Hand-over after the visit to a supplier of histology equipment

They equip hospital laboratories under their own name. They want a bench printer for tissue cassettes, with an unload station under it, so that technicians stop labelling by hand and mixing up samples. They plan for 400 a year.

**Work**
- Six colours of blank cassettes are on call, at least 70 of each. At least 80 printed ones collect in order before anyone has to come.
- Cassettes are 28.9 mm wide, 6.2 mm high and 41 mm long when closed. Some arrive with the lid open, 80 mm long. The text goes on the 45° end face and must resist solvents as soon as the cassette comes out.

**Place**
- It gets 620 mm of bench width and 700 mm of depth, under a shelf 1,100 mm above the bench. Blanks must be refilled without moving the machine.
- It weighs 50 kg at most, and printer and station part without tools for carrying.
- The rooms are dry and indoors; IP20 is enough.

**Supply and safety**
- It runs on 230 V, with a connected load of 700 W at most. The same unit must also run on 100 V.
- A laboratory computer sends the jobs over a nine-pin serial port.
- IEC 61010-1 applies. Opening the machine must stop its drives and any harmful light. Where printed cassettes are taken out, nothing may squeeze a hand with more than 150 N.

**Money and our shop**
- They will pay 4,500 euros each, ex works.
- We are a sheet-metal and instrument shop. Moulds are bought outside, so large ones must be few, and two fitters do all the assembly.

**Design reasoning**

**What six colours on one bench ask for**

The work weighs almost nothing: a cassette is 2 g. The hard parts are taking one cassette cleanly from under a full stack, holding its end face square to a print head, and fitting all this into 700 mm of depth. I size for the full stack, the open 80 mm cassette and a hand in the wrong place.

**Where six stacks can stand**

Carrier, head and lid take the front 338 mm. Six magazines in one row behind them, at 98 mm pitch, would end at 338 + 5 × 98 + 75 = 903 mm. Two rows of three end near 610 mm. A chute runs between the rows at 23°, so a cassette slides down by itself while friction stays below tan 23° = 0.42.

The cassettes lie parallel to the chute, each adding 6.2 / cos 23° = 6.7 mm of height. A tube that ends 550 mm above its floor holds 79. The tubes are extruded clear polycarbonate, so the operator sees the level. Each is bonded into a moulded ABS foot that stands in a milled acetal receptacle. The receptacle is too thick to mould soundly.

**One motor, six pushers**

Six steppers with six drivers would be the simplest feeder. The price speaks against it, so one NEMA 17 turns one 8 mm shaft through a 3:1 belt. The shaft carries six notched steel discs, each set 60° further round against its own lever. Beside each turns a free acetal disc with a spring leaf. Turning back selects a notch; turning forward 55° drives one lever. The 5° left over keep the next leaf from engaging.

Each lever moves a bent stainless slider 38 mm through a link. At its set current the motor gives 0.42 × 1.1 / 1.7 × 3 = 0.8 N m, and I count on 0.5. On a 41 mm lever, with the link at 28°, that is 10.7 N at the start, where it is least. The return spring takes 2 N there. Pulling a cassette from under 78 others needs about 1.2 N at a friction of 0.4 on both faces. The link pulls 50 mm below the guide rod, so the rod runs in both receptacles, over 110 mm, and doesn't jam. Two 688 bearings carry the shaft.

**Carrying the cassette past a fixed head**

A moving head would need flexing ink hoses, and the cassette would still have to travel on. So the head stands still and a three-axis carrier moves the cassette.

- Travel is 162 mm on a 12 mm profile rail. A 1.5 kg carrier (estimated) at 5 m/s² needs 7.5 N; motor and belt are rated at 25 N.
- Hoist is 31.5 mm on a 9 mm rail with a 2 mm lead screw. Weight, jaw and head cap add up to at most 19 N (estimated) against 25 N.
- Tilt is 90° through a 3:1 belt. Opening the jaw against its spring and holding the cradle's weight need 3.2 N × 14 mm + 0.8 N × 15 mm = 0.06 N m against 0.09 N m.

The jaw has no motor. A spring closes it with about 2.8 N, and fixed horns open it at the two handover places. The print gap is 1.9 mm, and slots in the head bracket shift it by 1 mm each way.

**Ink that is fast on arrival**

Warm air from a 50 W heater dries the print. The cassette then drops into a chamber where a xenon tube cures it behind a mask. Between jobs a sled on the hoist presses a rubber lip 0.3 mm onto the nozzles, with no drive of its own.

**Trays that rise**

Eight trays side by side, each 88 mm wide, would need 704 mm. Ten stacked at 10 mm need a lift of 90 mm. Each takes ten cassettes: 10 × 28.9 = 289 mm in 297 mm. A belt-driven pusher moves each cassette off the receiving plate.

Trays, cassettes and platform weigh about 1.5 kg, or 15 N; the lift is rated at 60 N. Its current is held to 0.55 A, so at a screw efficiency of 0.35 it stalls near 0.11 N m × 2π / 2 mm × 0.35 = 120 N.

**Steel inside, three large moulds outside**

At 400 a year, and with moulds bought outside, only the two side covers and the lid get large ones: ABS, 4 mm thick, with about 1° of draft. Trays (4,000 a year), feet (2,400) and the tray rim are small mouldings. The ink door is a flat painted sheet and needs no mould.

Most brackets and panels, the feeder's side plates and the station's shell are laser-cut and bent from 1.5 to 3 mm steel. Bearing seats and the cassette's guides are milled aluminium.

The frame is welded from 15 mm solid bar. Square tube with a 1.5 mm wall would weigh 1.8 kg instead of 4.9 kg, but an M4 thread would find only two turns in it. The mass limit allows the bar. A 3 mm deck carries the printer's mechanisms and stands on four rubber mounts.

**Wires, hoses and an open lid**

The carrier's cores run in a rolling loop between two clamps. The three 10 kV flash leads keep their own way, and the ink hoses run in clips along the deck. Ten bushed holes lead the cables through the deck.

Two reed switches watch the lid. One enables drivers and flash; the other drops a safety relay that cuts the flash supply's mains and the 24 V of drivers, solenoids, ink pump, heater and head. The fans run on, which cools heater and flash tube, so no finger may reach their blades. The two small ones carry guards of 1 mm steel with 4 mm slots, and the cheek behind the flash fan has the same slots instead of a round hole. The case fan sits under the deck, behind the rear panel's slots. A sheet wall behind the ink door lets only the cartridge through.

**Assembly and service**

The fitters build feeder, flash unit, lift and pusher aside. Carrier, flash unit, head, dryer and feeder go onto the deck, and the deck onto the frame. Panels, lid and covers follow. The printer then comes down over three pins and a plug, whose socket floats. One pin locates, one stops rotation and one only leads. The magazines lift off, the waste tray comes out through the open lid, and the cartridge once the ink door and a thumb screw are undone.

**Check**

- Blanks: met, 79 closed cassettes of each colour against 70.
- Printed: met, 100 in order against 80.
- Open cassettes: not met for flat ones. Lying at 23°, a flat 80 mm spans 73.6 mm, and the tube's bore is 72.6 mm. They fit only if the lid's end stands a few millimetres off the floor. Tubes, feet and receptacles must become 3 mm deeper, for a bore of 75.6 mm, and then be tested; the magazines' pitch must grow by 3 mm too, as only 2 mm lie between a foot's hook and the next receptacle. The feeder has to be laid out anew for that, and with it how a pushed cassette is guided until it lies in the chute.
- Solvent resistance: to be tested.
- Width: met, 553 mm of 620 over the levelling foot.
- Depth: met, 636 mm of 700. With the deeper magazines the feeder would end at 632 mm, so the rear panel's top would have to move back, flush with the covers. Lower down the panel leaves 109 mm for the mains plug.
- Height: met, 955 mm. A magazine lifts about 70 mm to come free, which makes 1,025 mm of 1,100, so blanks are refilled without moving the machine.
- Mass: met, 42 kg of 50. Parting without tools: met, the printer only rests on the station.
- Mains: met at 230 V, with a load of 250 W of 700. At 100 V: to be tested. There 250 W is 2.5 A only at a power factor of 1; supplies without power factor correction would draw about 4 A, too much for 3.15 A fuses, so both are T5 A.
- Serial port: met, a nine-pole socket. IP20: to be tested with a finger probe, at the openings for the trays and for single cassettes.
- IEC 61010-1: to be tested. The lid's stop: met by the circuit for the drives, and to be tested. The flash capacitor keeps up to 150 J after the mains is cut, held back by one switch alone; the other must block the trigger too. The safety relay cuts solenoids and ink pump as well as the drivers; fed past it, they would stay live. Only the fans run on, behind their slots. These take some of the air, so the heat of heater and flash tube must be measured with the guards on.
- Squeezing force: 120 N by calculation, but not surely under 150 N. A well-greased screw, at an efficiency of 0.45, gives 155 N, and going down the stack adds 15 N. The current must drop to 0.4 A, for 128 N in all; to be tested.
- Price: not costed, which must be done against the 4,500 euros before release. The single feeder motor, the cut sheet and the three large moulds serve it.
- Two fitters: not shown. 400 a year is nearly two machines a working day; the assembly time must be worked out.

Weak spots: with the lift above 60 mm the lid's edge can meet the top trays. The controller lowers the stack at a pause or a jam; otherwise filled trays come off before the lid is opened. That relies on the operator and stays open: the lid's edge must be cut back, or a latch keep it shut above 60 mm. The ink cartridge, 165 mm long, is drawn out to the left, where the bench width leaves 67 mm at most; if the place beside it is taken, the machine has to be pulled forward for a change of ink. That can tip 42 kg over the bench's edge, so the cartridge must be lifted out through the top of the left cover instead. That top is 162 mm wide beside the magazines, and the dryer's fan overhangs the bay, so the cartridge must shrink to 130 × 60 mm, for about 200 ml instead of 280; the bay, the ink door and its sheet wall have to be laid out for that. The pick-up position must be taught on each machine. The seam behind the lid narrows to 2.2 mm, and the gas spring takes 0.9 mm of that. If the mouldings' tolerances need more than the 1.3 mm left, the seam must be widened.

A change of ink without moving the machine is therefore not met yet: the model that follows still has the ink door at the left and the 165 mm cartridge. Nor does it have the deeper magazines. We release the machine only when these, the door on top, the smaller cartridge, the lower lift current, the second block on the flash trigger and the lid's cut-back edge or latch are in.

design.py (build123d, millimetres) builds the pieces and their assembly, and ends with product, the parts list, where each made piece names the folder of its shop programs. Its other words: bodies: what moves as one, the first standing still; joins: how the copies of a body hold; joints: a tree, each at 0 in the pose drawn; stops: copies that meet at the end of a range; loops: pins that close a linkage; couples: gears, screws, belts and cables; followers: pushed along until they touch; springs: their two ends; cables: drawn only; order: each copy with the way it comes from, and how far; show: about six seconds of the product at work; bends: pressed aside as the other moves; yearly: how many are made in a year; spec: the ratings, loads, sizes and flows of such a product; drives: what moves each axis; tools: tool points with their payload. Part 1 of 5:

FILE: design.py
import math
from functools import cache

from build123d import *

# Datum of the machine: x from the station's left side, y from its front face, z from the bench.

# ---- Screws
CLEAR = {2.5: 2.9, 3: 3.4, 4: 4.5, 5: 5.5, 6: 6.6}
PITCH = {2.5: 0.45, 3: 0.5, 4: 0.7, 5: 0.8, 6: 1, 8: 1.25}
CLINCH_HOLE = {3: 4.2, 4: 5.4, 6: 8.7}
PRESS, DOWEL_PRESS = 0.01, 0.03  # the reamed seats of bearings and of dowels are so much undersize
LEAD_IN = 0.4  # chamfer of seats and shaft ends
AXLE_HOLE = 4.1  # the shoulder of an M4 shoulder screw seats on its rim
WASHERS = {3: (3.2, 7, 0.5), 4: (4.3, 9, 0.8)}  # ISO 7089
LOCK_NUT_H = 3  # thin nut M6
INSERT_D, INSERT_L = 5, 8  # heat-set insert M4

# ---- Cassette, closed; and its length with the lid open
CASSETTE_W, CASSETTE_L, CASSETTE_H, CASSETTE_TIP, CASSETTE_OPEN_L = 28.9, 41, 6.2, 0.8, 80

# ---- Covers
WALL = 4
DRAFT = 1
REAR_SEAM = 4.4  # behind the lid, at the well; the covers' draft narrows it to 2.2 at the side, and the gas spring takes 0.9 of that
PRINTER_W, PRINTER_Z = 475, 88
SIDE_X = 11  # upper side wall, behind the arched panel
EDGE_R = 9
FRONT_Y, FRONT_Z = 141, 200  # where the front starts to lean back
CREASE_Y, CREASE_Z, SLOPE = 155, 274, 24
STEP_RIGHT, STEP_LEFT = 2, -3  # keypad strip and left slope against the deck
CROWN_Z, CROWN_R = 448, 150
PLATEAU_Z, PLATEAU_REAR_Z = 352, 342
REAR_Y, OVERHANG_Y, OVERHANG_Z = 599, 636, (236, 254)
ARCH = ((216, 56, 12), (216, 184, 90), (325, 264, 340), (520, 320, 600), (632, 336, 12))  # y, z and radius of each corner
FIN_X, WELL_X = 173, (216, 347)  # the magazines stand in the well
WELL_Y = 330
LID_Y, LID_X, LID_Z, OUTLET_Z = 308, 339, 178, 187  # rear and right seam, lower edge behind the trays and over the pusher
OUTLET_Y = 11.5  # where the outlet in the hood's right side begins
SKIRT = ((127, 217), (LID_Y, 322))  # seam down the left side
LEFT_FRONT_Y = 110
HOOD_X, HOOD_Y, HOOD_Z, HOOD_TOP = 214, (2, 27), 174, 281
GRIP_X = (30, 195)
GRIP = ((2, 184), (24, 199), (24, 207), (10, 210))  # pocket under the barrel
NOTCH_W, SCOOP_Y, SCOOP_Z = 46, 289, 314
CHEVRON_Y, CHEVRON_PITCH, CHEVRON_W = 192, 10.5, 26
VENT_Y, VENT_PITCH, VENTS, VENT_W, VENT_Z, VENT_TOP = 328, 16.6, 14, 4, 109, (159, 247)
DOOR = ((226, 130), (524, 130), (524, 240), (338, 240), (265, 198), (226, 160))
DOOR_SCREW = (511, 218)
DOOR_MAGNET = (240, 144)
KEYPAD_X, KEYPAD_Y, KEYPAD_W, KEYPAD_L = 399, 237, 66, 86
BASE_BOSSES, REAR_BOSSES = ((290, 106), (560, 106)), ((573, 160), (573, 305))  # y, z
FRONT_BOSSES = {-1: (129.5, 138), 1: (165, 169)}  # of the left and the right cover
BOSS_X, FRONT_BOSS_X = 18, 24  # from the printer's side
SIDE_REST, TOP_REST = (28, 364, 300), (139, 366, 345)  # where the left cover meets the bridge's two buffers
REAR_ACCESS_D = 9  # for the upper rear bracket's screw

# ---- Magazines
CHUTE_X, ROW_X = 280, 39
FEED_ANGLE, FEED_PITCH = 23, 106.5
FEED_Y, FEED_Z = 338, 322  # front edge of the first magazine's floor
TUBE_W, TUBE_L, TUBE_WALL, TUBE_TOP, INSERT_TOP = 32.4, 75, 1.2, 550, 525
INSERT_GAP, RIVET_D, RIVETS_Z = 0.1, 3.5, (105, 515)
COLLAR_Z, FOOT_TOP, FOOT_WALL, FOOT_FLOOR, FOOT_BEAD = 66, 93, 2.2, 2.5, 1.5
TAPE_SLOT = (6, 30)
POST_REAR, HOOK_W, HOOK_T, HOOK_DROP, HOOK_PLAY = 86, 30, 2.4, 10, 0.2  # the foot hooks over its receptacle's rear post
STACKS = {"Yellow stack left": 70, "Yellow stack right": 67, "White stack": 71, "Blue stack": 73}  # cassettes in each

# ---- Unload station
STATION_W, STATION_D, STATION_T = 548, 595, 2
BOX_Z, BOX_D = (12, 172), (105, 137)
FRAME_W, RAIL_W, RAIL_Z, REAR_RAIL_W = 480, 60, 75, 30
NOTCH_X, NOTCH_TOP, NOTCH_BOTTOM, NOTCH_Z = 373, 122, 62, 141
TRAY_X, TRAY_Y, TRAY_L, TRAY_W, TRAY_PITCH, TRAYS = 226, 16, 300, 88, 10, 10
PLATFORM_Z = 81  # the tray being filled lies 1 below the receiving plate
FULL_SENSOR = (500, 58)
PINS = ((26, 537), (454, 537), (406, 170))
DOCK = (398, 204)
DOCK_SHELF = (350, 257)
LEVELLERS, STUD_FEET = ((14, 482), (466, 482)), ((20, 14), (528, 14))
FLOOR_Z, TOP_Z = BOX_Z[0] + STATION_T, BOX_Z[1] - STATION_T
WELL_RIGHT, WELL_REAR, REAR_WALL_X = 532, 110, (104, 374)  # the opening for the trays, and the ends of the rear walls
TRAY_WALL, TRAY_FLOOR, TRAY_LUGS, TRAY_TAB_X = 3, 2, (30, 255), 23
TRAY_PINS = [(x, 9) for x in TRAY_LUGS]  # two screw heads, lower than its floor, locate the lowest tray on the platform
TRAY_FLARE, TRAY_FLARE_L = 1, 6  # lead-in of the tray's walls
PRINTED_Y = 27  # the noses of the printed cassettes on the tray
BEZEL_T, BEZEL_SCREWS = 4, ((400, 117), (500, 117), (537, 60), (238, 8.4))
BEZEL_LIP = (508, 2.4, 5)  # round the trays' right end: where its ramps begin, its thickness and its height
LEDGE_W, BEZEL_PEG_D, BEZEL_PEG_Y = 11, 3, 8
STATION_BOARD, STATION_BOARD_AT, STATION_BOARD_Z, STATION_EARTH = (60, 100), (386, 200), 55, (423, 232)

# ---- Bought units
STEPPERS = {17: (42.3, 31, 3, 4.5, 24), 11: (28.2, 23, 2.5, 2.5, 20)}  # NEMA size: flange, hole pitch, thread, its depth, shaft length
PILOT_D, SHAFT_D = 22, 5
RAILS = {9: (6.5, 20, 10, 2, 20, 29, 10, 15, 3, 3), 12: (8, 25, 13, 3, 27, 35, 15, 20, 3.5, 3.5), 15: (10, 40, 16, 4, 32, 42, 20, 25, 5.5, 4)}
# miniature profile rails: rail height, hole pitch, whole height, gap, carriage width and length, its holes along and across, screw seat, depth of its threads
BELT_T, BELT_W, PULLEY_L, PULLEY_MID = 0.64, 6, 16, 4.5  # GT2; the teeth's middle from the flanged end
IDLER_L, IDLER_AXLE_L = 15.6, 16
SOLENOID_STROKE, SOLENOID_AXIS, SOLENOID_TIP, SOLENOID_EYE, SOLENOID_HOLES = 10, 7.9, 21, 18.3, (-7.5, -22.5)
FAN_PITCH, FAN_GUARD_T, CASE_FAN_PITCH, HEATER_L = 32, 1, 71.5, 22
PEG_D, PEG_REACH, WINDOW_D = 2, 10, 6  # a light barrier is clocked by its peg, or by its snout in the window
SPRING_PIN = (2.5, 16)  # ISO 8752
STRUT_L, STRUT_RISE = 245, 9  # gas spring: between its balls when extended, and each ball over its seat
CLIP_RISE, CLIP_REACH = 4.5, 12.5  # the cables' middle in a cable clamp, from its seat and from its screw

# ---- Tray lift
OVERTRAVEL = 2  # of lift and pusher, from each end of the working stroke to its stop
LIFT_STROKE, SPINDLE, LIFT_RAIL_X, LIFT_CARRIAGE_Z = 90, (281, 120), 338, 51
LIFT_RANGE = (-OVERTRAVEL, LIFT_STROKE + OVERTRAVEL)
UPRIGHT_W, UPRIGHT_T, UPRIGHT_Y, UPRIGHT_H = 60, 10, 126, 150
LIFT_MOTOR_Z, LUG_Z, PLATFORM_T, TOP_PLATE_T = 48.5, 65.5, 2.5, 8
LIFT_BRACKET_Z, LIFT_SENSOR = (64, 80), (362, 40)
LEVEL_SENSOR = (TRAY_X + TRAY_TAB_X, 114)
POST_D, POST_H = 10, 116

# ---- Unload pusher
PUSH_STROKE, PLATE_Z, PLATE_T, PLATE_X, PLATE_Y, LID_STEP = 62, 174, 4, (38, 224), (14, 111), 5
PUSHER_X, PUSHER_Y, PUSHER_TOP, YOKE_L = (104, 165), (26, 95), 185.4, 30
PUSH_RAIL, PUSH_RAIL_L = (150, 80), 115
STAND_X, STAND_Y, STAND_W = (45, 219), 71, 50
PUSH_MOTOR_X, PUSH_IDLER_X, PUSH_BELT_Y, PUSH_CLAMP_X = 75, 205, 59, 114
PUSH_SENSOR, PUSHER_NOSE = (114, 34), 4  # the sensor looks down on the yoke, clear of the belt
PUSH_RANGE = (-OVERTRAVEL, PUSH_STROKE + OVERTRAVEL)
STEP_Y, STEP_W = TRAY_Y + (TRAY_W - CASSETTE_OPEN_L) / 2, 7  # the face that stops the cassette's nose
GUIDE_Y, GUIDE_T, KERB_Y = STEP_Y + CASSETTE_OPEN_L + 0.5, 8, (105, 109)  # the guide's narrowest place, and its arm behind the landing place
STEP_SCREWS, GUIDE_SCREWS = ((172, 17), (219, 17)), ((204, 107.3), (220.3, 104.6))

# ---- Printer's frame
FRAME_BAR, TRUSS_X, FRAME_Y = 15, (43.5, 431.5), (149, 589)
BASE_T, BASE_Z, BASE_X, BASE_FRONT = 2, 90, (16, 456), (112, 211.5)
LOW_Z, HIGH_Z, KNEE_Y = 135, 190, 465
MOUNT_Y, MOUNT_H, FEET_Y, BASE_SCREWS_Y = (190, 555), 15, (275, 500), (160, 390, 575)
DECK_T, DECK_Z, DECK_REAR_Z, DECK_X = 3, 153, 208, (24, 451)
PANEL_T, FRONT_SCREWS_X, REAR_SCREWS_Z = 1.5, (240, 400), (120, 165)
BRACKET_REACH, BRACKET_NUT, WING_X = 16, 11, (50, 110)
GUARD_Y, GUARD_Z, GUARD_SCREWS_Y = (202, 543), (114, 141, 262), (240, 425)  # its lower edge, its step under the deck, and its top
GUARD_WALL_X, GUARD_WINDOW = 17, (82, 149, 207)  # the window for the cartridge: width, sill and head
SUPPLY_AT, FLASH_SUPPLY_AT, RELAY_AT, BOARD_AT, BOARD = (145, 310), (140, 490), (150, 402), (330, 470), (170, 110)
BASE_EARTHS, DECK_EARTH, PANEL_EARTH = ((236, 545), (190, 560), (290, 375)), (262, 395), (200, 150)  # the first takes the inlet's earth alone
INLET_AT, SWITCH_AT, FUSES_AT = (240, 118), (240, 160), ((318, 168), (342, 168))
SERIAL_AT, JACK_AT, DIL_AT = (404, 124), (404, 160), (404, 188)
CABLE_HOLES, BUSH_D = ((324, 339), (399, 300), (63, 210), (321, 180), (216, 369), (66, 135), (300, 384), (426, 240), (123, 180), (114, 321)), 20

# ---- Feeder, in its own frame: x from the chute's middle, u up the slope, w square to it
INNER_X, INNER_T, OUTER_X, OUTER_T = 19, 2, 57, 2
CHUTE_U, CHUTE_W, BOLT_W = (-80, 302), (-21, -6), -11
FUNNEL_U, FUNNEL_X, FUNNEL_W, FUNNEL_END = (-8, -36), 14.9, 4, -66  # its walls centre the cassette; the right one ends at the shutter
FUNNEL_RAMP = [(FUNNEL_U[0], CHUTE_W[1]), (FUNNEL_U[0] - (FUNNEL_W - CHUTE_W[1]), FUNNEL_W), (FUNNEL_U[0], FUNNEL_W)]  # the walls' thin ends rise from the floor at 45 degrees
LID_RELIEF_U, LID_RELIEF = -58, 2  # the chute's left side stands back for an open lid while the head prints
SLIDER_U, SLIDER_W, SLIDER_T, BOLTS_U, NOSE_BOLT_U = 22, 38, 2, (48, 83), -25
TONGUE_W, TONGUE_X, PIN_X, EAR_U = 5, 55.3, 88, 5  # the tongue's top and its tip at rest; the link's pin, and the face that it seats on
ROD_D, ROD_L, ROD_U, ROD_W, ROD_PLAY = 6, 150, 4.5, -25, 0.3  # each slider's guide rod runs in both receptacles
SHAFT_W, EJECT_STROKE, SWING, DISC_D, DISC_T = -75, 38, 55, 20, 6
LEVER_R = EJECT_STROKE / 2 / math.sin(math.radians(SWING / 2))
SLIDER_BACK = (OUTER_X + OUTER_T + EJECT_STROKE, OUTER_X + OUTER_T + EJECT_STROKE + SLIDER_T)
LINK_L = math.hypot(PIN_X - EJECT_STROKE / 2, LEVER_R * math.cos(math.radians(SWING / 2)))
LEAF_T, LEAF_ROOT, LEAF_BITE = 0.4, (18, 36), 0.95
LEAF_SCREW, LEAF_PINS, LEAF_PIN_D, LEAF_PIN_HOLE = (27, 3.6), ((20.5, 3.6), (33.5, 3.6)), 2, 2.05  # two pins locate the leaf and take its thrust
BLOCKS_U, BLOCK_T, BLOCK_SCREWS_W, EJECT_CENTRES = (67, 175), 6, (-56, -88), 68.8
COVER_W, COVER_TABS_U = 20, (65, 170, 270)
FEEDER_FEET = ((440, DECK_Z), (545, DECK_REAR_Z))
BAR, BAR_L, BAR_HOLES = 15, 114, 80
SHUTTER_U, SHUTTER_W, SHUTTER_X, SHUTTER_T, SHUTTER_SCREWS = -72, -1.3, 31.5, 2, ((-76, -18), (-68, -18))
CHUTE_SENSOR, NOSE_STOP_Z, NOSE_STOP_L = (-50, -10.5), (262, 274), 27

# ---- Carrier: x from the cradle's middle; drawn at the head
CARRIER_X, AXIS_Y, AXIS_Z, TILT = 232, 252, 246, 45
TRAVEL, HOIST, TILT_RANGE, JAW_OPEN = (-112, 50), (-8, 23.5), (-60, 30), 21
RAIL_Y, X_RAIL_L, X_CARRIAGE, X_BELT_Y, X_PULLEYS = 292, 225, -30, 262, (48, 318)
CARRIAGE_T, CARRIAGE_Z, SEAT_X, SHELF_Z, GRIP_SCREWS = 3, 166, -46, 204, ((-37, 273), (-23, 273))
Z_RAIL, Z_RAIL_L, Z_CARRIAGE, HOIST_SCREW, NUT_Z = 227.5, 75, -26, (-6, 327), -16
TILT_PLATE_X, TILT_CENTRES, MOTOR_WEB = (-36, -24), 48.3, 4
TILT_SENSOR, HOIST_SENSOR = (22, 0), (50, -3)
NUT_BRACKET_T, LINK_PIN_L, PIVOT_PIN_L, SLED_PIN_L = 3, 3, 10, 3
HUB_D, HUB_SPIGOT_D, HUB_SPIGOT_L, HUB_PLAY = 9, 6, 2.4, 0.1  # of the jaw and the gate; the play is at each end
SLED_PINS, SLED_ANGLE, SLED_STROKE, SLED_PLAY = ((-11.5, 11), (-11.5, -14)), 30, 7, 0.12  # the nozzle cap's sled rises forward in two slots
SEAL_AT, SEAL, SEAL_PAD_T, SLED_TAIL = (-21.5, -4.5), (6, 16, 3), 5, 30  # the lip's seat in y and z; the lip's width, length and height
CAPPED = {"travel": 30, "hoist": -5.5}  # from hoist -1.5 the sled stands on the head bracket, and so moves square to the nozzles
CRADLE_W, CRADLE_U, CRADLE_FLOOR, CRADLE_RAMP = 36, (-20, 18), 10, (5, 1.5)  # the ramp leads the cassette in: length and depth
CRADLE_BED, CRADLE_FLARE_L = (15, 1.5), 6  # half its width, and its flare
NOSE_U = -24  # where the nose stop leaves the cassette in the cradle
JAW_PIVOT, JAW_PIN, JAW_SPRING, JAW_TAB_W = (0, 5), (-12, 17.7), (10, -14), -15
TRAVEL_SENSOR, TRAVEL_FLAG = (50, 322), (20, 12, 163)  # the home flag on the carriage: length, width and underside
LOOP_Y, LOOP_CLIP_X, DECK_CLIP_X = CABLE_HOLES[0][1], 54, 348  # the cables' rolling loop
PICK_UP = {"travel": CHUTE_X - CARRIER_X, "tilt": FEED_ANGLE - TILT, "hoist": 21.5}  # at the chute's end; taught on each machine, short of the stops
HANDOVER = {"tilt": -18, "hoist": 9.6}  # over the flash chute

# ---- Ink, drying and curing
HEAD_X, HEAD_Y, HEAD_Z, HEAD_SCREWS, HEAD_FOOT = 232, 225.5, 243, ((194.5, 235), (210.5, 253)), ((253, 191), (253, 212))
CARTRIDGE_X, CARTRIDGE_Y, CARTRIDGE, BAY_SCREWS_X, BAY_LOCK_X, BAY_LOCK_DEPTH = 22, 407, (165, 66, 32), (70, 160), 31, 3
PUMP_AT, WASTE_AT = (370, 205), (222.5, 202.5)
HOSE_X, HOSE_Y = 444, 162  # the ink hoses' lanes on the deck
BRIDGE_Y, BRIDGE_SCREWS, HEATER_AT, DUCT_SCREWS = 352, ((55, 340), (102, 340), (149, 340)), (105, 316), ((80, 303), (80, 329))
BRIDGE_T = ARM_T = 3
BRIDGE_RIB, BRIDGE_RIB_Z = 19, (165, 310)
DUCT_W, DUCT_H, DUCT_WALL, DUCT_L, DUCT_YAW, DUCT_DIP = 30, 15, 1.5, 142, 16, 15
NOZZLE_L, NOZZLE_MITRE = 14, 60  # the nozzle turns the air back and down, onto the print
DRYING = {"travel": -95, "tilt": -50, "hoist": 2}
HINGE_Y, HINGE_Z, HINGE_X, LID_OPEN = 340, 328, (34.5, 162), 50  # the right arm passes beside an open cassette lid at the flash chute
ARM_Y, ARM_Z, ARM_SCREWS, ARM_TOE = 284, 311, (12, 26), (236, 290)
STRUT_X, STRUT_HEAD, STRUT_FOOT_Z, STRUT_SEAT_Y, STRUT_SCREWS = 69, (242, 287), 199, 228, (14, 36)
FLASH_X, OUTLET, FLASH_ANGLE, FLASH_L = 181, (112, 190), 27, 115
CHEEK_X, CHEEK_BARS = (84, 200), ((130, 160.5), (211, 160.5), (115.5, 260))
FLASH_SCREWS_S, MASK_SCREWS_S, GATE_PIVOT, GATE_X = (60, 100), (32, 62), (42, -5), -26.5
REFLECTOR_AT, REFLECTOR_R, LAMP_AT, GLASS_AT, GLASS_ANGLE = (88, 236), 31.5, (88, 234), (108, 214), 39
FLASH_FAN, REED_AT, CASE_FAN = (180, 215), (140, 260), (137.5, 138)
MAGNET_X, MAGNET_AHEAD = (81, 197), 7  # each lid magnet stands over one blade of its reed, where the field runs along it
LAMP_WALL_T, LAMP_WALL_Z, LAMP_WALL_HOLES = 1, 221, 58
LAMP_BOOT, LEAD_PITCH, LEAD_CLIP_Z = (12, 8, 9), 3.5, 217  # the socket's insulating boot passes through the cheek; three high-voltage leads leave it


def tan(angle):
    return math.tan(math.radians(angle))


def sin(angle):
    return math.sin(math.radians(angle))


def cos(angle):
    return math.cos(math.radians(angle))


def deck_z(y, step=0):
    """Height of the sloping top."""
    return CREASE_Z + step + (y - CREASE_Y) * tan(SLOPE)


# ---- Features that the pieces share
X, Y, Z = Vector(1, 0, 0), Vector(0, 1, 0), Vector(0, 0, 1)


def yz(x=0):
    return Plane.YZ.offset(x)


def xz(y=0):
    """Sketch in x and z; its normal points to the front."""
    return Plane.XZ.offset(-y)


def xy(z=0):
    return Plane.XY.offset(z)


def outline(*corners):
    """A closed sketch through corners (u, v) or (u, v, radius)."""
    area = sum(a[0] * b[1] - a[1] * b[0] for a, b in zip(corners, corners[1:] + corners[:1]))
    corners = corners if area > 0 else corners[::-1]
    points, ends, edges = [Vector(*c[:2]) for c in corners], [], []
    for k, (corner, point) in enumerate(zip(corners, points)):
        radius = corner[2] if len(corner) > 2 else 0
        back, on = (points[k - 1] - point).normalized(), (points[(k + 1) % len(points)] - point).normalized()
        half = back.get_angle(on) / 2
        reach = radius / tan(half) if radius else 0
        ends.append((point + back * reach, point + on * reach))
        if radius:
            edges.append(Edge.make_three_point_arc(ends[-1][0], point + (back + on).normalized() * (radius / sin(half) - radius), ends[-1][1]))
    edges += [Edge.make_line(a[1], b[0]) for a, b in zip(ends, ends[1:] + ends[:1]) if (a[1] - b[0]).length > 1e-6]
    face = Face(Wire(edges))
    return face if face.normal_at().Z > 0 else -face


def rect(u0, u1, v0, v1, radius=0):
    return outline((u0, v0, radius), (u1, v0, radius), (u1, v1, radius), (u0, v1, radius))


def prism(plane, sketch, amount, taper=0):
    """The sketch, laid on the plane and drawn along its normal; a positive taper narrows it."""
    face = plane * sketch
    if not taper:
        return Solid.extrude(face, plane.z_dir * amount)
    solid = Solid.extrude(face, plane.z_dir * amount)
    sides = [f for f in solid.faces() if abs(f.normal_at().dot(plane.z_dir)) < 0.5]
    return solid.draft(sides, plane if amount > 0 else plane.reverse(), taper)


def brick(x0, x1, y0, y1, z0, z1):
    return Solid.make_box(abs(x1 - x0), abs(y1 - y0), abs(z1 - z0), Plane((min(x0, x1), min(y0, y1), min(z0, z1))))


def rod(at, way, d, length):
    return Solid.make_cylinder(d / 2, length, Plane(at, z_dir=way))


def cone(at, way, d0, d1, length):
    return Solid.make_cone(d0 / 2, d1 / 2, length, Plane(at, z_dir=way))


def cut(*solids):
    add(list(solids), mode=Mode.SUBTRACT)


def holes(points, way, d, depth):
    """Plain holes, from each point along way."""
    cut(*[rod(p, way, d, depth) for p in points])


def slots(points, way, along, d, play, depth):
    """Holes that let a screw shift by play to each side."""
    cut(*[prism(Plane(Vector(p), x_dir=along, z_dir=way), rect(-d / 2 - play, d / 2 + play, -d / 2, d / 2, d / 2), depth) for p in points])


def tapped(points, way, m, depth):
    """Blind threads, with the tap drill three pitches deeper."""
    core, deep = m - PITCH[m], depth + 3 * PITCH[m]
    holes(points, way, m, depth)
    cut(*[rod(p, way, core, deep).fuse(cone(Vector(p) + way * deep, way, core, 0, 0.3 * core)) for p in points])


def bearing_seat(mouth, way, d, depth):
    """A press seat with its lead-in, down to a shoulder for the outer ring."""
    cut(rod(mouth, way, d - PRESS, depth), cone(mouth, way, d - PRESS + 2 * LEAD_IN, d - PRESS, LEAD_IN))


def sensor_holes(point, along, way, depth):
    """The thread for a reflex sensor's screw, and the hole for its peg."""
    holes([point], way, 3, depth)
    holes([Vector(point) + along * PEG_REACH], way, PEG_D + 0.1, depth)


def folded(path, t, radius=None):
    """Section of a bent sheet: path is one face, and the metal lies to the left of it."""
    radius = radius or t
    points = [Vector(*p) for p in path]
    ways = [(b - a).normalized() for a, b in zip(points, points[1:])]
    near, far = [], []
    for point, before, after in zip(points, ways[:1] + ways, ways + ways[-1:]):
        shift = (Z.cross(before) + Z.cross(after)) * (t / (1 + before.dot(after)))
        turn = before.cross(after).Z
        radii = (0, 0) if abs(turn) < 1e-6 else (radius + t, radius) if turn > 0 else (radius, radius + t)
        near.append((point.X, point.Y, radii[0]))
        far.append((point.X + shift.X, point.Y + shift.Y, radii[1]))
    return outline(*near, *far[::-1])


def flange(a, b, out, up, t, height):
    """A square bend on the sheet's edge a to b (on the face away from up); its outer face lies 2 t beyond the edge."""
    a, b = Vector(a), Vector(b)
    section = folded([(-0.01, 0), (2 * t, 0), (2 * t, height)], t)
    return Solid.extrude(Plane(a, x_dir=out, z_dir=out.cross(up)) * section, b - a)


def pattern(centre, *pairs):
    """Points about a centre, to both sides along each (direction, distance between them)."""
    points = [Vector(centre)]
    for way, distance in pairs:
        points = [p + way * (side * distance / 2) for p in points for side in (-1, 1)]
    return points


def row(start, way, pitch, count):
    return [Vector(start) + way * (pitch * k) for k in range(count)]


# ---- Covers, ABS here
def side_plane(side, depth):
    """A side wall, so deep within the printer's width; its normal points outward. side: -1 left, 1 right."""
    return Plane((depth if side < 0 else PRINTER_W - depth, 0, 0), z_dir=X * side)


def capped(solid, plane, radius):
    """The solid, ended at the plane with a round edge."""
    solid = solid.split(plane, Keep.BOTTOM)
    end = max(solid.faces(), key=lambda f: f.normal_at().dot(plane.z_dir))
    return solid.fillet(radius, end.edges())


def inset(face, distance):
    return Face(face.outer_wire().offset_2d(-distance, Kind.INTERSECTION)) if distance else face


def rear_corners(top):
    return [(OVERHANG_Y, top, 14), (OVERHANG_Y, OVERHANG_Z[1], 14), (REAR_Y, OVERHANG_Z[0], 14), (REAR_Y, 50, 14)]


def tall_profile(step):
    """Side view of the keypad strip, and of the fin."""
    crown_y = CREASE_Y + (CROWN_Z - CREASE_Z - step) / tan(SLOPE)
    return outline((FRONT_Y, 50, 14), (FRONT_Y, FRONT_Z + 20, 150), (CREASE_Y, CREASE_Z + step, 14), (crown_y, CROWN_Z, CROWN_R), *rear_corners(CROWN_Z - 2))


def low_profile():
    """Side view of the left slope and the plateau."""
    knee_y = CREASE_Y + (PLATEAU_Z - CREASE_Z - STEP_LEFT) / tan(SLOPE)
    return outline((60, 50, 14), (60, deck_z(60, STEP_LEFT), 14), (knee_y, PLATEAU_Z, 30), *rear_corners(PLATEAU_REAR_Z))


def bulge(side, wall):
    """The arched panel that stands out of each side."""
    profile = outline(*ARCH, (ARCH[-1][0], OVERHANG_Z[1] + 3, 12), (REAR_Y - 4, OVERHANG_Z[0] + 3, 12), (REAR_Y - 4, 56, 12))
    root = 26 if side < 0 else PRINTER_W - 26
    return capped(prism(yz(root), inset(profile, wall), side * 30, 3), side_plane(side, wall), 5.5 - wall)


@cache
def right_body(wall):
    strip = prism(yz(WELL_X[1]), inset(tall_profile(STEP_RIGHT), wall), 130, DRAFT)
    return capped(strip, side_plane(1, SIDE_X + wall), EDGE_R - wall).fuse(bulge(1, wall))


@cache
def left_body(wall):
    fin = prism(yz(WELL_X[0]), inset(tall_profile(0), wall), -50, DRAFT)
    fin = capped(fin, Plane((FIN_X + wall, 0, 0), z_dir=-X), 6 - wall)
    low = prism(yz(FIN_X + 10), inset(inset(low_profile(), 1), wall), -190, DRAFT)
    return capped(low, side_plane(-1, SIDE_X + wall), EDGE_R - wall).fuse(fin, bulge(-1, wall))


def rear_window(x0, x1):
    """Where the rear panel shows between the covers."""
    return prism(yz(x0), rect(REAR_Y - 14, 700, 0, OVERHANG_Z[0] - 10), x1 - x0, DRAFT)


@cache
def right_cover_extent():
    extent = prism(yz(WELL_X[1]), rect(100, 700, PRINTER_Z + 2, 500), 160, -DRAFT)
    return extent.cut(prism(yz(WELL_X[1]), rect(50, FRONT_Y + 16, 0, LID_Z), 104, DRAFT), rear_window(WELL_X[1], PRINTER_W - 22))


@cache
def left_cover_extent():
    (y0, z0), (y1, z1) = SKIRT
    gap = REAR_SEAM
    edge = outline((LEFT_FRONT_Y + 2, PRINTER_Z + 2), (700, PRINTER_Z + 2), (700, 500), (y1 + gap, 500), (y1 + gap, z1 - gap / 2), (y0 + gap, z0 - gap / 2), (y0 + gap, HOOD_Z - 3), (LEFT_FRONT_Y + 2, HOOD_Z - 3))
    return prism(yz(WELL_X[0]), edge, -250, -0.6).cut(rear_window(WELL_X[0], 22), prism(yz(WELL_X[0]), rect(50, 280, 0, 400), -150, DRAFT))


def cover_fixings(side):
    """The face of each boss, the way from its bracket's foot to it, and its height over the wall."""
    rows = [(BOSS_X, p, Z, 0) for p in BASE_BOSSES] + [(BOSS_X, p, -Y, 0) for p in REAR_BOSSES] + [(FRONT_BOSS_X, FRONT_BOSSES[side], Y, SIDE_X)]
    return [(Vector(side_plane(side, depth).origin.X, *p), up, depth - wall - WALL) for depth, p, up, wall in rows]


def cover_bosses(side):
    """Bosses for the threaded inserts, with their cored holes, and one for the side buffer."""
    out, rest = X * side, SIDE_REST[0] - SIDE_X - WALL
    bosses = [cone(face, out, 10, 10.6, height + 1).cut(rod(face, out, INSERT_D, INSERT_L), cone(face, out, 4.8, 4.5, height)) for face, _, height in cover_fixings(side)]
    return bosses + [cone(SIDE_REST, out, 12, 12.6, rest + 1).cut(cone(SIDE_REST, out, 7.2, 6.8, rest))] * (side < 0)


def rear_access(side):
    """A hole in the rear wall, in line with the upper bracket's screw."""
    holes([(side_plane(side, BOSS_X + BRACKET_NUT).origin.X, OVERHANG_Y, REAR_BOSSES[1][1])], -Y, REAR_ACCESS_D, 12)


def deck_tab(x0, x1, under=4.2):
    """The piece of deck between the lid and the first magazine, thinning toward the chute."""
    y0, y1 = LID_Y + REAR_SEAM, WELL_Y
    section = outline((y0, deck_z(y0)), (y1, deck_z(y1)), (y1, deck_z(y1) - under), (y0, deck_z(y0) - under))
    return prism(yz(x0), section, x1 - x0, 0.6)


@cache
def keypad_plane():
    at = Vector(KEYPAD_X, KEYPAD_Y, deck_z(KEYPAD_Y, STEP_RIGHT) - (KEYPAD_X - WELL_X[1]) * tan(DRAFT) / cos(SLOPE))
    normal = Vector(sin(DRAFT), -sin(SLOPE) * cos(DRAFT), cos(SLOPE) * cos(DRAFT))
    return Plane(at, x_dir=Vector(0, cos(SLOPE), sin(SLOPE)).cross(normal), z_dir=normal)


def vents():
    low, high = VENT_TOP
    slots = [(VENT_Y + k * VENT_PITCH, low + (high - low) * k / (VENTS - 1)) for k in range(VENTS)]
    return [prism(yz(PRINTER_W - 9), rect(y - VENT_W / 2, y + VENT_W / 2, VENT_Z, top, 1.5), 12, -3) for y, top in slots]


def right_lips():
    """The lip beside the lid, one step below the keypad strip, and the piece of deck behind the lid."""
    band = inset(tall_profile(0), 0.2).cut(inset(tall_profile(STEP_RIGHT), WALL - 0.1))
    beside = band.intersect(rect(100, LID_Y + REAR_SEAM, LID_Z + 0.2, 500)).faces()[0]
    return [prism(yz(WELL_X[1]), beside, LID_X + 3 - WELL_X[1], 0.6), deck_tab(WELL_X[1], CHUTE_X + NOTCH_W / 2, 2.3)]


def make_right_cover():
    with BuildPart() as cover:
        add(right_body(0))
        cut(right_body(WALL))
        add(right_cover_extent(), mode=Mode.INTERSECT)
        add(right_lips())
        add(cover_bosses(1))
        cut(*vents())
        rear_access(1)
        holes([keypad_plane().origin + keypad_plane().z_dir], -keypad_plane().z_dir, KEYPAD_HOLE, 8)
    return cover.part


KEYPAD_HOLE = 10  # for the keypad's tail
DOOR_T = 2


def door_sketch(grow):
    (a, b, c, d, e, f) = DOOR
    return inset(outline((*a, 12), (*b, 12), (*c, 12), (*d, 60), (*e, 100), (*f, 30)), 1 - grow)


def door_openings():
    """The rebate for the door, and the opening within its ledge."""
    ledge = inset(door_sketch(0), 5).cut(rect(DOOR_SCREW[0] - 9, 600, DOOR_SCREW[1] - 10, 300), rect(200, DOOR_MAGNET[0] + 10, 100, DOOR_MAGNET[1] + 10)).faces()[0]
    return [prism(yz(DOOR_T), door_sketch(0.6), -4, -3), prism(yz(WALL + 1), ledge, -5, -3), cone((DOOR_T + 3, *DOOR_MAGNET), -X, 10.1, 10.2, 4)]


def door_bosses():
    """For the door screw's insert, and for the magnet that holds the door's front end."""
    return [cone((WALL - 1, *DOOR_SCREW), X, 10.6, 10, 9), cone((WALL - 1, *DOOR_MAGNET), X, 16, 15.6, 5)]


def make_left_cover():
    with BuildPart() as cover:
        add(left_body(0))
        cut(left_body(WALL))
        add(left_cover_extent(), mode=Mode.INTERSECT)
        add(deck_tab(WELL_X[0], CHUTE_X - NOTCH_W / 2))
        add(cover_bosses(-1) + door_bosses())
        cut(*door_openings())
        holes([(DOOR_T, *DOOR_SCREW)], X, INSERT_D, 10)
        rear_access(-1)
    return cover.part


def make_door():
    with BuildPart() as door:
        add(prism(yz(0), door_sketch(0), DOOR_T))
        holes([(0, *DOOR_SCREW)], X, CLEAR[4], DOOR_T)
    return door.part


def lid_side(wall):
    """The lid's left wall: it flares a little toward the rear."""
    plane = side_plane(-1, SIDE_X + wall)
    return Plane(plane.origin + Y * 240, z_dir=plane.z_dir - Y * tan(0.6))


HOOD_RISE = 0.015  # draft of the hood's top


def hood_ceiling(y):
    return HOOD_TOP - WALL + (y - HOOD_Y[1]) * HOOD_RISE


def hood(wall):
    y0, y1 = HOOD_Y
    profile = outline((y0, 150), (y0, HOOD_Z + 40, 190), (y1, HOOD_TOP, 12), (230, HOOD_TOP + (230 - y1) * HOOD_RISE), (230, 150))
    solid = prism(yz(0), inset(profile, wall), 240)
    right = Plane((HOOD_X - wall, 0, HOOD_Z), z_dir=(cos(2), -tan(1), sin(2)))
    solid = solid.split(lid_side(wall), Keep.BOTTOM).split(right, Keep.BOTTOM)
    sides = [f for f in solid.faces() if abs(f.normal_at().X) > 0.9]
    return solid.fillet(EDGE_R - wall, [e for f in sides for e in f.edges() if e.center().Z > 160 and e.center().Y < 220])


def grip(wall):
    """The recess in the hood's front: a barrel, and a finger pocket under it."""
    a, b, c, d = GRIP
    profile = outline((-20, a[1] - 15), (*b, 2), (*c, 2), (*d, 0), (d[0] + 2, 248, 90), (HOOD_Y[1] + 1, HOOD_TOP - 4), (HOOD_Y[1] - 8, HOOD_TOP + 12), (-20, HOOD_TOP + 14))
    solid = prism(yz(0), inset(profile, -wall), 240)
    for x, way in zip(GRIP_X, (-1, 1)):
        solid = solid.split(Plane((x + way * wall, 0, 0), z_dir=(way, tan(8), 0)), Keep.BOTTOM)
    return solid


def scoop(wall):
    """The trough that leads a single cassette into the chute by hand."""
    section = outline((CHUTE_X - 11, SCOOP_Z, 4), (CHUTE_X + 11, SCOOP_Z, 4), (CHUTE_X + 24, SCOOP_Z + 36), (CHUTE_X - 24, SCOOP_Z + 36))
    return prism(xz(SCOOP_Y + 6), inset(section, -wall), 90, -3.5)


def chevrons():
    grooves = []
    for k in range(4):
        for side in (-1, 1):
            ends = [(CHUTE_X, CHEVRON_Y + k * CHEVRON_PITCH), (CHUTE_X + side * CHEVRON_W / 2, CHEVRON_Y + k * CHEVRON_PITCH - 10)]
            (x0, y0), (x1, y1) = ends
            section = outline((y0 - 6, deck_z(y0) - 2.2), (y0, deck_z(y0) - 1.7), (y0 + 0.5, deck_z(y0) + 1))
            grooves.append(Solid.extrude(yz(x0) * section, Vector(x1 - x0, y1 - y0, deck_z(y1) - deck_z(y0))))
    return grooves


@cache
def lid_body(wall):
    deck = prism(yz(FIN_X - 10), inset(tall_profile(0), wall), 200).intersect(brick(0, 400, 0, 340, 160, 400)).solids()[0]
    deck = deck.split(Plane((FIN_X + wall / 2, LID_Y, deck_z(LID_Y) - wall), z_dir=(-1, -sin(SLOPE), cos(SLOPE))), Keep.BOTTOM)
    slope = outline((120, 160), (120, deck_z(120, STEP_LEFT)), (340, deck_z(340, STEP_LEFT)), (340, 160))
    slope = prism(yz(FIN_X + 10), inset(slope, wall + 1), -190, DRAFT).split(lid_side(wall), Keep.BOTTOM)
    top = max(slope.faces(), key=lambda f: f.normal_at().Z)
    slope = slope.fillet(EDGE_R - wall, [top.edges().sort_by(Axis.X)[0]])
    return hood(wall).fuse(deck, slope).cut(grip(wall), scoop(wall)).clean()


@cache
def lid_extent():
    (y0, z0), (y1, z1) = SKIRT
    face = rect(-20, LID_X, HOOD_Z + 4, 420)
    extent = prism(xz(LID_Y), face, 340, -0.6)
    skirt = prism(yz(-40), outline((y0, 150), (y0, z0), (y1 + 5, z1 + 3), (y1 + 5, 150)), 80)
    over_trays = prism(xz(320), outline((HOOD_X - 12, 100), (380, 100), (380, LID_Z + 2), (HOOD_X + 9, LID_Z + 2), (HOOD_X + 9, OUTLET_Z + 3), (HOOD_X - 12, OUTLET_Z + 3)), 320 - OUTLET_Y, 0.6)
    notch = prism(xz(320), rect(CHUTE_X - NOTCH_W / 2, CHUTE_X + NOTCH_W / 2, 280, 440), 320 - SCOOP_Y, 2)
    return extent.cut(skirt, over_trays, notch)


ARM_BOSSES = [(x + d, ARM_Y, ARM_Z) for x in HINGE_X for d in ARM_SCREWS] + [(x + ARM_SCREWS[0], *ARM_TOE) for x in HINGE_X]
STRUT_BOSSES = [(STRUT_X + d, STRUT_SEAT_Y, STRUT_HEAD[1]) for d in STRUT_SCREWS]
LID_BOSSES = ARM_BOSSES + STRUT_BOSSES


def lid_bosses():
    """Bosses for the inserts of the hinge arms and the gas spring's bracket. Each runs out into the slope, and a rib ties it to the skin."""
    bosses, slope = [], (0, -sin(SLOPE), cos(SLOPE))
    for at in LID_BOSSES:
        x, y, z = at
        skin = deck_z(ARM_Y, 0 if x > FIN_X else STEP_LEFT - 1 - (FIN_X - x) * tan(DRAFT)) - 3
        boss = cone(at, -Y, 7.6, 8.6, 56).fuse(prism(xz(y), rect(x - 1.1, x + 1.1, z, z + 24), 56, -0.6))
        bosses.append(boss.split(Plane((0, ARM_Y, skin), z_dir=slope), Keep.BOTTOM).cut(
            rod(at, -Y, 4, 6.5), cone(at, -Y, 3.8, 2.8, 56).split(Plane((0, ARM_Y, skin - 1.5), z_dir=slope), Keep.BOTTOM)))
    return bosses


def make_lid():
    with BuildPart() as lid:
        add(lid_body(0))
        cut(lid_body(WALL))
        add(lid_extent(), mode=Mode.INTERSECT)
        add(lid_bosses())
        cut(*chevrons())
    return lid.part


# ---- Bought parts
def hexagon(across):
    return Face(Wire.make_polygon([(across / 2 / cos(30) * cos(a), across / 2 / cos(30) * sin(a)) for a in range(0, 360, 60)]))


def turned(*profile):
    """A solid of revolution about z, from (radius, z) corners."""
    return Solid.revolve(Plane.XZ * outline(*profile), 360, Axis.Z)


def make_screw(kind, m, length):
    """ISO 4762 cap, ISO 7380 button, ISO 10642 countersunk or ISO 4026 set screw."""
    r = m / 2
    with BuildPart() as screw:
        if kind == "cap":
            head, top, key = {3: 5.5, 4: 7, 5: 8.5}[m] / 2, m, {3: 2.5, 4: 3, 5: 4}[m]
            add(turned((0, -length), (r, -length), (r, 0), (head, 0), (head, top, 0.3), (0, top)))
        elif kind == "button":
            head, top, key = {2.5: (2.35, 1.4, 1.5), 3: (2.85, 1.65, 2), 4: (3.8, 2.2, 2.5)}[m]
            add(turned((0, -length), (r, -length), (r, 0), (head, 0), (head, 0.2 * top), (0.7 * head, top, top), (0, top)))
        elif kind == "countersunk":
            top, key = 0, {3: 2, 4: 2.5}[m]
            add(turned((0, -length), (r, -length), (r, -0.62 * m), (1.12 * m, 0), (0, 0)))
        else:
            top, key = 0, m / 2
            add(rod((0, 0, 0), -Z, m, length))
        cut(prism(xy(top), hexagon(key), -0.4 * m))
    return screw.part


def make_shoulder_screw(d, length, m, thread, head):
    with BuildPart() as screw:
        add(turned((0, -length - thread), (m / 2, -length - thread), (m / 2, -length), (d / 2, -length), (d / 2, 0), (d - 0.5, 0), (d - 0.5, head), (0, head)))
        cut(prism(xy(head), hexagon(d / 2), -1.5))
    return screw.part


SHOULDER_SCREWS = {  # shoulder's diameter and length, thread and its length, head's height; all set with thread locker or a nylon nut
    "Link pin": (4, LINK_PIN_L, 3, 6, 3), "Pivot pin": (4, PIVOT_PIN_L, 3, 7, 3), "Sled pin": (4, SLED_PIN_L, 3, 6, 2), "Hinge pin": (5, 4, 4, 6, 4),
    "Idler axle": (5, IDLER_AXLE_L, 4, 10, 4), "Spring rod": (5, SLIDER_BACK[1] - INNER_X, 4, 8, 2.4)}


def make_ring(inner, outer, length, start=0):
    """Bearing rings, washers, inserts, standoffs, studs, dowels, collars and coil springs."""
    with BuildPart() as ring:
        add(rod((0, 0, start), Z, outer, length))
        if inner:
            holes([(0, 0, start)], Z, inner, length)
    return ring.part


def make_spring_pin():
    d, length = SPRING_PIN
    with BuildPart() as pin:
        add(make_ring(d - 1, d, length, -length / 2))
        cut(brick(0, d, -0.15, 0.15, -length, length))
    return pin.part


def make_grooved_pin(length):
    """ISO 8746, with a round head."""
    with BuildPart() as pin:
        add(turned((0, -length), (0.7, -length), (1, 0.6 - length), (1, 0), (1.75, 0), (1.75, 1.2, 1), (0, 1.2)))
    return pin.part


def make_thumb_screw():
    with BuildPart() as screw:
        add(turned((0, -8), (2, -8), (2, 0), (8, 0, 0.4), (8, 3.5, 0.4), (0, 3.5)))
        holes([(8.1 * cos(a), 8.1 * sin(a), 0) for a in range(0, 360, 10)], Z, 0.8, 3.5)  # straight knurl
    return screw.part


def make_door_screw():
    with BuildPart() as screw:
        add(turned((0, -8), (2, -8), (2, 0), (9, 0), (9, 2, 0.8), (0, 2)))
        cut(brick(-6, 6, -0.8, 0.8, 0.8, 2))  # for a coin
    return screw.part


def make_shaft_collar():
    with BuildPart() as collar:
        add(make_ring(8, 16, 5))
        holes([(0, 0, 2.5)], X, 3, 8)
    return collar.part


def make_earth_tag():
    with BuildPart() as tag:
        add([rod((0, 0, 0), Z, 9, 1), prism(xy(), rect(-11, 11, -2.5, 2.5, 2), 1)])
        holes([(0, 0, 0)], Z, 4.3, 1)
    return tag.part


def make_lock_nut():
    with BuildPart() as nut:
        add(prism(xy(), hexagon(10), LOCK_NUT_H))
        holes([(0, 0, 0)], Z, 6, LOCK_NUT_H)
    return nut.part


def make_nylon_nut(m):
    flats, metal, height = {4: (7, 3.2, 5), 6: (10, 5.2, 7)}[m]
    with BuildPart() as nut:
        add([prism(xy(), hexagon(flats), metal), cone((0, 0, metal), Z, 0.94 * flats, 0.8 * flats, height - metal)])
        holes([(0, 0, 0)], Z, m, height)
    return nut.part


def make_hexagon_standoff():
    length = CHEEK_X[0] - STRUT_X
    with BuildPart() as standoff:
        add(prism(xy(), Rot(0, 0, 30) * hexagon(10), length))
        add(turned((0, 0), (5.1, 0), (5.9, 0.8), (5.9, length - 0.8), (5.1, length), (0, length)), mode=Mode.INTERSECT)
        add(turned((0, 0), (2.35, 0), (2.35, -1.5), (3, -1.5), (3, -9.4), (2.4, -10), (0, -10)))
        holes([(0, 0, length)], -Z, 6, 12)
    return standoff.part


def make_snap_bush(panel):
    """It guards cables from a hole's edge. The panel's face lies on z = 0."""
    r = BUSH_D / 2 - 0.1
    with BuildPart() as bush:
        add(turned((r - 1.4, 2, 1), (r + 2, 2, 1), (r + 2, 0), (r, 0), (r, -panel), (r + 0.6, -panel), (r - 0.2, -panel - 3), (r - 1.4, -panel - 3, 0.5)))
    return bush.part


def make_cable_clamp():
    """Its screw stands at the origin, and the cables run along x."""
    with BuildPart() as clamp:
        add(prism(yz(-4), outline((-4, 0), (CLIP_REACH + 8.5, 0, 2), (CLIP_REACH + 8.5, 8.5, 2), (4, 8.5, 2), (4, 2), (-4, 2)), 8))
        cut(prism(yz(-4), rect(CLIP_REACH - 7, CLIP_REACH + 7, CLIP_RISE - 2.2, CLIP_RISE + 2.2, 1), 8))
        holes([(0, 0, 0)], Z, CLEAR[3], 2)
    return clamp.part


def ball_socket(x, way):
    add([turned((0, -2.4), (6.5, -2.4), (6.5, 5.6, 1.2), (0, 5.6)).moved(Pos(x, 0, STRUT_RISE)), rod((x + way * 5.2, 0, STRUT_RISE), X * way, 8, 10.8)])
    cut(Solid.make_sphere(4.1).moved(Pos(x, 0, STRUT_RISE)))


def make_gas_spring_stud():
    with BuildPart() as stud:
        add([prism(xy(), hexagon(8), 3.15), rod((0, 0, 0), Z, 4.3, STRUT_RISE), rod((0, 0, 0), -Z, 6, 10), Solid.make_sphere(4).moved(Pos(0, 0, STRUT_RISE))])
    return stud.part


def make_gas_spring_tube():
    with BuildPart() as tube:
        add(rod((16, 0, STRUT_RISE), X, 15, 120))
        ball_socket(0, 1)
        holes([(22, 0, STRUT_RISE)], X, 10.2, 96)
        holes([(22, 0, STRUT_RISE)], X, 6.2, 114)
    return tube.part


def make_gas_spring_rod():
    """Extended: its piston lies against the tube's guide."""
    with BuildPart() as piston_rod:
        add([rod((114, 0, STRUT_RISE), X, 6, 115), rod((114, 0, STRUT_RISE), X, 10, 4)])
        ball_socket(STRUT_L, -1)
    return piston_rod.part


def make_clinch_nut(m):
    body, height = {3: (6.3, 1.5), 4: (7.9, 2), 6: (11, 4)}[m]
    with BuildPart() as nut:
        add(turned((m / 2, -0.9), (CLINCH_HOLE[m] / 2, -0.9), (CLINCH_HOLE[m] / 2, 0), (body / 2, 0), (body / 2, height), (m / 2, height)))
    return nut.part


def stepper_holes(size, centre=(0, 0, 0), a=X, b=Y):
    return pattern(centre, (a, STEPPERS[size][1]), (b, STEPPERS[size][1]))


def stepper_seat(size, centre, a, b, way, depth, play=0):
    """Pilot bore and screw holes of a NEMA flange; with play, slots along a for setting a belt's tension."""
    clear = CLEAR[STEPPERS[size][2]]
    for points, d in (([centre], PILOT_D + 0.3), (stepper_holes(size, centre, a, b), clear)):
        slots(points, way, a, max(d, depth), play, depth) if play else holes(points, way, d, depth)


def make_stepper(size, length):
    side, _, m, deep, _ = STEPPERS[size]
    with BuildPart() as case:
        for top, height, corner in ((0, 8, 0.08), (-8, length - 17, 0.14), (9 - length, 9, 0.08)):  # end caps and lamination stack
            h, c = side / 2, side * corner
            add(prism(xy(top), outline((h, c - h), (h, h - c), (h - c, h), (c - h, h), (-h, h - c), (-h, c - h), (c - h, -h), (h - c, -h)), -height))
        add(rod((0, 0, 0), Z, PILOT_D, 2))
        add(brick(-6, 6, -side / 2, -side / 2 - 3, 2 - length, 8 - length))  # keyed socket
        holes([(0, 0, 2)], -Z, SHAFT_D + 0.1, length - 2)
        holes([(0, 0, -6)], -Z, side / 2, length - 12)
        holes(stepper_holes(size), -Z, m, deep)
    return case.part

def make_rotor(size, length, screw=None, end=0):
    """Rotor and shaft, the large one with a flat; or with a lead screw (diameter, length) and a journal on its end."""
    with BuildPart() as rotor:
        add(rod((0, 0, -6.05), -Z, STEPPERS[size][0] / 2 - 0.4, length - 12.1))
        add(rod((0, 0, 4.5 - length), Z, SHAFT_D, length - 4.5 + (screw[1] + end if screw else STEPPERS[size][4])))
        if screw:
            add(rod((0, 0, 3), Z, screw[0], screw[1] - 3))
        elif size == 17:
            cut(brick(2, 3, -3, 3, 6, STEPPERS[size][4]))
    return rotor.part


def make_lead_nut(d, flange_d, pitch):
    with BuildPart() as nut:
        add([rod((0, 0, 0), -Z, flange_d, 3.5), rod((0, 0, 0), -Z, d + 2.2, 11)])
        holes([(0, 0, 0)], -Z, d, 11)
        holes(pattern((0, 0, 0), (X, pitch)), -Z, 3, 3.5)
    return nut.part


def rail_holes(size, length, centre=(0, 0, 0), along=X):
    pitch = RAILS[size][1]
    count = int((length - 10) // pitch) + 1
    return row(Vector(centre) - along * (pitch * (count - 1) / 2), along, pitch, count)


def carriage_holes(size, centre, along, across):
    return pattern(centre, (along, RAILS[size][6]), (across, RAILS[size][7]))


def rail_stops(size, ends, along, across):
    """Two cap screws beside the rail; the carriage, whose middle runs between the ends, meets their heads."""
    head = {9: 5.5, 12: 7, 15: 8.5}[size] / 2
    return [Vector(end) + along * (way * (RAILS[size][5] / 2 + head)) + across * (size / 2 + head + 0.5) for end, way in zip(ends, (-1, 1))]


def rail_section(size, play=0):
    w, h = size / 2 + play, RAILS[size][0] + play
    return outline((-w, -play), (w, -play), (w, h - 3.2), (w - 1, h - 2.2), (w, h - 1.2), (w, h), (-w, h), (-w, h - 1.2), (1 - w, h - 2.2), (-w, h - 3.2))


def make_rail(size, length):
    with BuildPart() as rail:
        add(prism(yz(-length / 2), rail_section(size), length))
        holes(rail_holes(size, length), Z, 3.5, 12)
        holes(rail_holes(size, length, (0, 0, RAILS[size][8])), Z, 6, 12)
    return rail.part


def make_rail_carriage(size):
    _, _, height, gap, width, length, *_ = RAILS[size]
    with BuildPart() as carriage:
        add(brick(-length / 2, length / 2, -width / 2, width / 2, gap, height))
        cut(prism(yz(-length / 2), rail_section(size, 0.03), length))
        holes(carriage_holes(size, (0, 0, height), X, Y), -Z, 3, RAILS[size][9])
    return carriage.part


def tip_r(teeth):
    """Radius over the teeth of a GT2 pulley."""
    return teeth / math.pi - 0.254


PULLEYS = {20: (5, 7.5, 3), 60: (8, 10, 4)}  # teeth: bore, hub radius, set screw


def make_pulley(teeth, idler=False):
    """The flanged end lies on z = 0, the hub above; the set screw's hole points along x."""
    bore, hub, m = PULLEYS[teeth]
    r, rim, inner, length = tip_r(teeth), round(tip_r(teeth) + 1.9), bore / 2 + 0.03 * idler, IDLER_L if idler else PULLEY_L
    with BuildPart() as pulley:
        add(turned((inner, 0), (rim, 0), (rim, 1), (r, 1), (r, 8), (rim, 8), (rim, 9), (hub, 9), (hub, length), (inner, length)))
        holes([((r - 0.2) * cos(360 * k / teeth), (r - 0.2) * sin(360 * k / teeth), 1) for k in range(teeth)], Z, 1.1, 7)
        if not idler:
            holes([(0, 0, 12.5)], X, m, hub + 1)
    return pulley.part


def make_belt(teeth_a, teeth_b, centres):
    """The belt's back, round pulleys at the origin and on +x."""
    def loop(grow):
        a, b = tip_r(teeth_a) + grow, tip_r(teeth_b) + grow
        s = (a - b) / centres
        c = math.sqrt(1 - s * s)
        p, q = (a * s, a * c), (centres + b * s, b * c)
        return Face(Wire([Edge.make_line(p, q), Edge.make_three_point_arc(q, (centres + b, 0), (q[0], -q[1])), Edge.make_line((q[0], -q[1]), (p[0], -p[1])), Edge.make_three_point_arc((p[0], -p[1]), (-a, 0), p)]))
    with BuildPart() as belt:
        add(prism(xy(-BELT_W / 2), loop(BELT_T), BELT_W))
        cut(prism(xy(-BELT_W / 2), loop(0), BELT_W))
    return belt.part


def make_belt_grip():
    with BuildPart() as grip:
        add(brick(-42, -18, 265, 277, DECK_Z + 1, CARRIAGE_Z))
        cut(brick(-42, -18, X_BELT_Y + tip_r(20), X_BELT_Y + tip_r(20) + BELT_T, DECK_Z, DECK_Z + 9))
        holes([(x, y, CARRIAGE_Z) for x, y in GRIP_SCREWS], -Z, 3, 8)
    return grip.part


def make_solenoid():
    with BuildPart() as frame:
        add(brick(-30, 0, -8, 8, 0, 14))
        cut(*[brick(-28.8, -1.2, side * 6, side * 8, 1.2, 14) for side in (-1, 1)])
        holes([(0, 0, SOLENOID_AXIS)], -X, 5.7, 21)
        holes([(0, 0, SOLENOID_AXIS)], -X, 2.2, 30)
        holes([(x, 0, 0) for x in SOLENOID_HOLES], Z, 3, 2.2)
    return frame.part


def make_plunger():
    """Switched off: the unit's own spring holds it out, with the nut on its pin against the frame."""
    with BuildPart() as plunger:
        add([rod((x, 0, SOLENOID_AXIS), X, d, length) for x, d, length in ((-11, 5.5, 11 + SOLENOID_TIP), (15, 8.7, 0.6), (-31, 2, 20), (-31.6, 4, 1.6))])
        holes([(SOLENOID_EYE, -4, SOLENOID_AXIS)], Y, 2, 8)
    return plunger.part


def make_reflex_sensor(downward=False):
    """Its screw stands at the origin; 8 further on x, its lenses look up, or down through the seat."""
    with BuildPart() as sensor:
        add([brick(-4, 12, -4, 4, 0, 2), brick(4, 12, -4, 4, 0, 5)])
        add(rod((8, 0, 0), -Z, WINDOW_D - 0.3, 2.4) if downward else rod((PEG_REACH, 0, 0), -Z, PEG_D, 1.5))
        holes([(0, 0, 0)], Z, CLEAR[3], 2)
        holes(pattern((8, 0, -2.4 if downward else 4.5), (Y, 2.6)), Z, 2.2, 0.5)
    return sensor.part


def make_fork_sensor():
    with BuildPart() as sensor:
        add([brick(-12.5, 12.5, 0, 8, 0, 6), brick(-6.5, 6.5, -9, 0, 0, 6)])
        cut(brick(-2.5, 2.5, -9, 0, 0, 6))
        holes(pattern((0, 4, 0), (X, 17)), Z, CLEAR[3], 6)
    return sensor.part


def make_full_sensor():
    with BuildPart() as sensor:
        add(turned((0, -8), (3, -8), (3, 0), (9, 0), (9, 40, 1), (0, 40)))
    return sensor.part


def make_fan(size, thickness, pitch, m):
    half, t = size / 2, thickness / 2
    blade = brick(0.45 * half, half - 1.4, -0.8 * t, 0.8 * t, -0.4, 0.4).moved(Pos(0, t * sin(35), t * cos(35)))
    with BuildPart() as fan:
        add(prism(xy(), rect(-half, half, -half, half, 3), thickness))
        cut(make_ring(half, size - 3, thickness))
        add([Rot(0, 0, a) * Rot(35, 0, 0) * blade for a in range(0, 360, 72)])
        holes(pattern((0, 0, 0), (X, pitch), (Y, pitch)), Z, CLEAR[m], thickness)
    return fan.part


def fan_slots(plane, t):
    """Slots over a small fan's mouth: they pass the air, but no finger."""
    reach = lambda v: math.sqrt(17**2 - (abs(v) + 2) ** 2)
    return [prism(plane, rect(-reach(v), reach(v), v - 2, v + 2, 1), t) for v in range(-12, 13, 6)]


def make_fan_guard():
    with BuildPart() as guard:
        add(prism(xy(), rect(-20, 20, -20, 20, 3), FAN_GUARD_T))
        cut(*fan_slots(xy(), FAN_GUARD_T))
        holes(pattern((0, 0, 0), (X, FAN_PITCH), (Y, FAN_PITCH)), Z, CLEAR[3], FAN_GUARD_T)
    return guard.part


def make_heater():
    with BuildPart() as heater:
        add(prism(xy(), rect(-20, 20, -20, 20, 3), HEATER_L))
        cut(*[brick(-13, 13, y - 1.2, y + 1.2, 0, HEATER_L) for y in range(-12, 13, 4)])
        holes(pattern((0, 0, 0), (X, FAN_PITCH), (Y, FAN_PITCH)), Z, CLEAR[3], HEATER_L)
    return heater.part


def make_unit(size, holes_at, m, depth=7):
    """A cased unit that stands on z = 0, with tapped holes in its underside."""
    with BuildPart() as unit:
        add(prism(xy(), rect(-size[0] / 2, size[0] / 2, -size[1] / 2, size[1] / 2, 2), size[2]))
        if size[0] > 100:
            cut(*[brick(x, x + 3, -size[1] / 3, size[1] / 3, size[2] - 1, size[2]) for x in range(-50, 50, 8)])
            cut(brick(size[0] / 2 - 12, size[0] / 2, -size[1] / 2 + 6, size[1] / 2 - 6, 16, size[2]))  # terminal row
        holes(holes_at, Z, m, depth)
    return unit.part


SUPPLY, FLASH_SUPPLY, RELAY, PUMP, WASTE, NEEDLE = (159, 97, 30), (150, 90, 50), (72, 30, 30), (44, 32, 36), (30, 75, 18), (12, 40, 26)
SUPPLY_HOLES, FLASH_SUPPLY_HOLES = pattern((0, 0, 0), (X, 117), (Y, 77)), pattern((0, 0, 0), (X, 120), (Y, 66))
RELAY_HOLES, PUMP_HOLES, NEEDLE_HOLES = pattern((0, 0, 0), (X, 60)), pattern((0, 0, 0), (X, 30)), pattern((0, 0, 0), (Y, 28))
WASTE_PINS = pattern((0, 0, 0), (Y, 50))
NEEDLE_AT = (CARTRIDGE_X + CARTRIDGE[0] + NEEDLE[0] / 2, CARTRIDGE_Y)


def make_cartridge():
    length, width, height = CARTRIDGE
    with BuildPart() as cartridge:
        add(prism(yz(0), rect(-width / 2, width / 2, 0, height, 3), length))
        cut(brick(0, 6, -20, 20, 8, height - 8))  # finger grip
        holes([(BAY_LOCK_X - CARTRIDGE_X, 0, height)], -Z, 4.6, BAY_LOCK_DEPTH)  # for the tip of the locking screw
    return cartridge.part
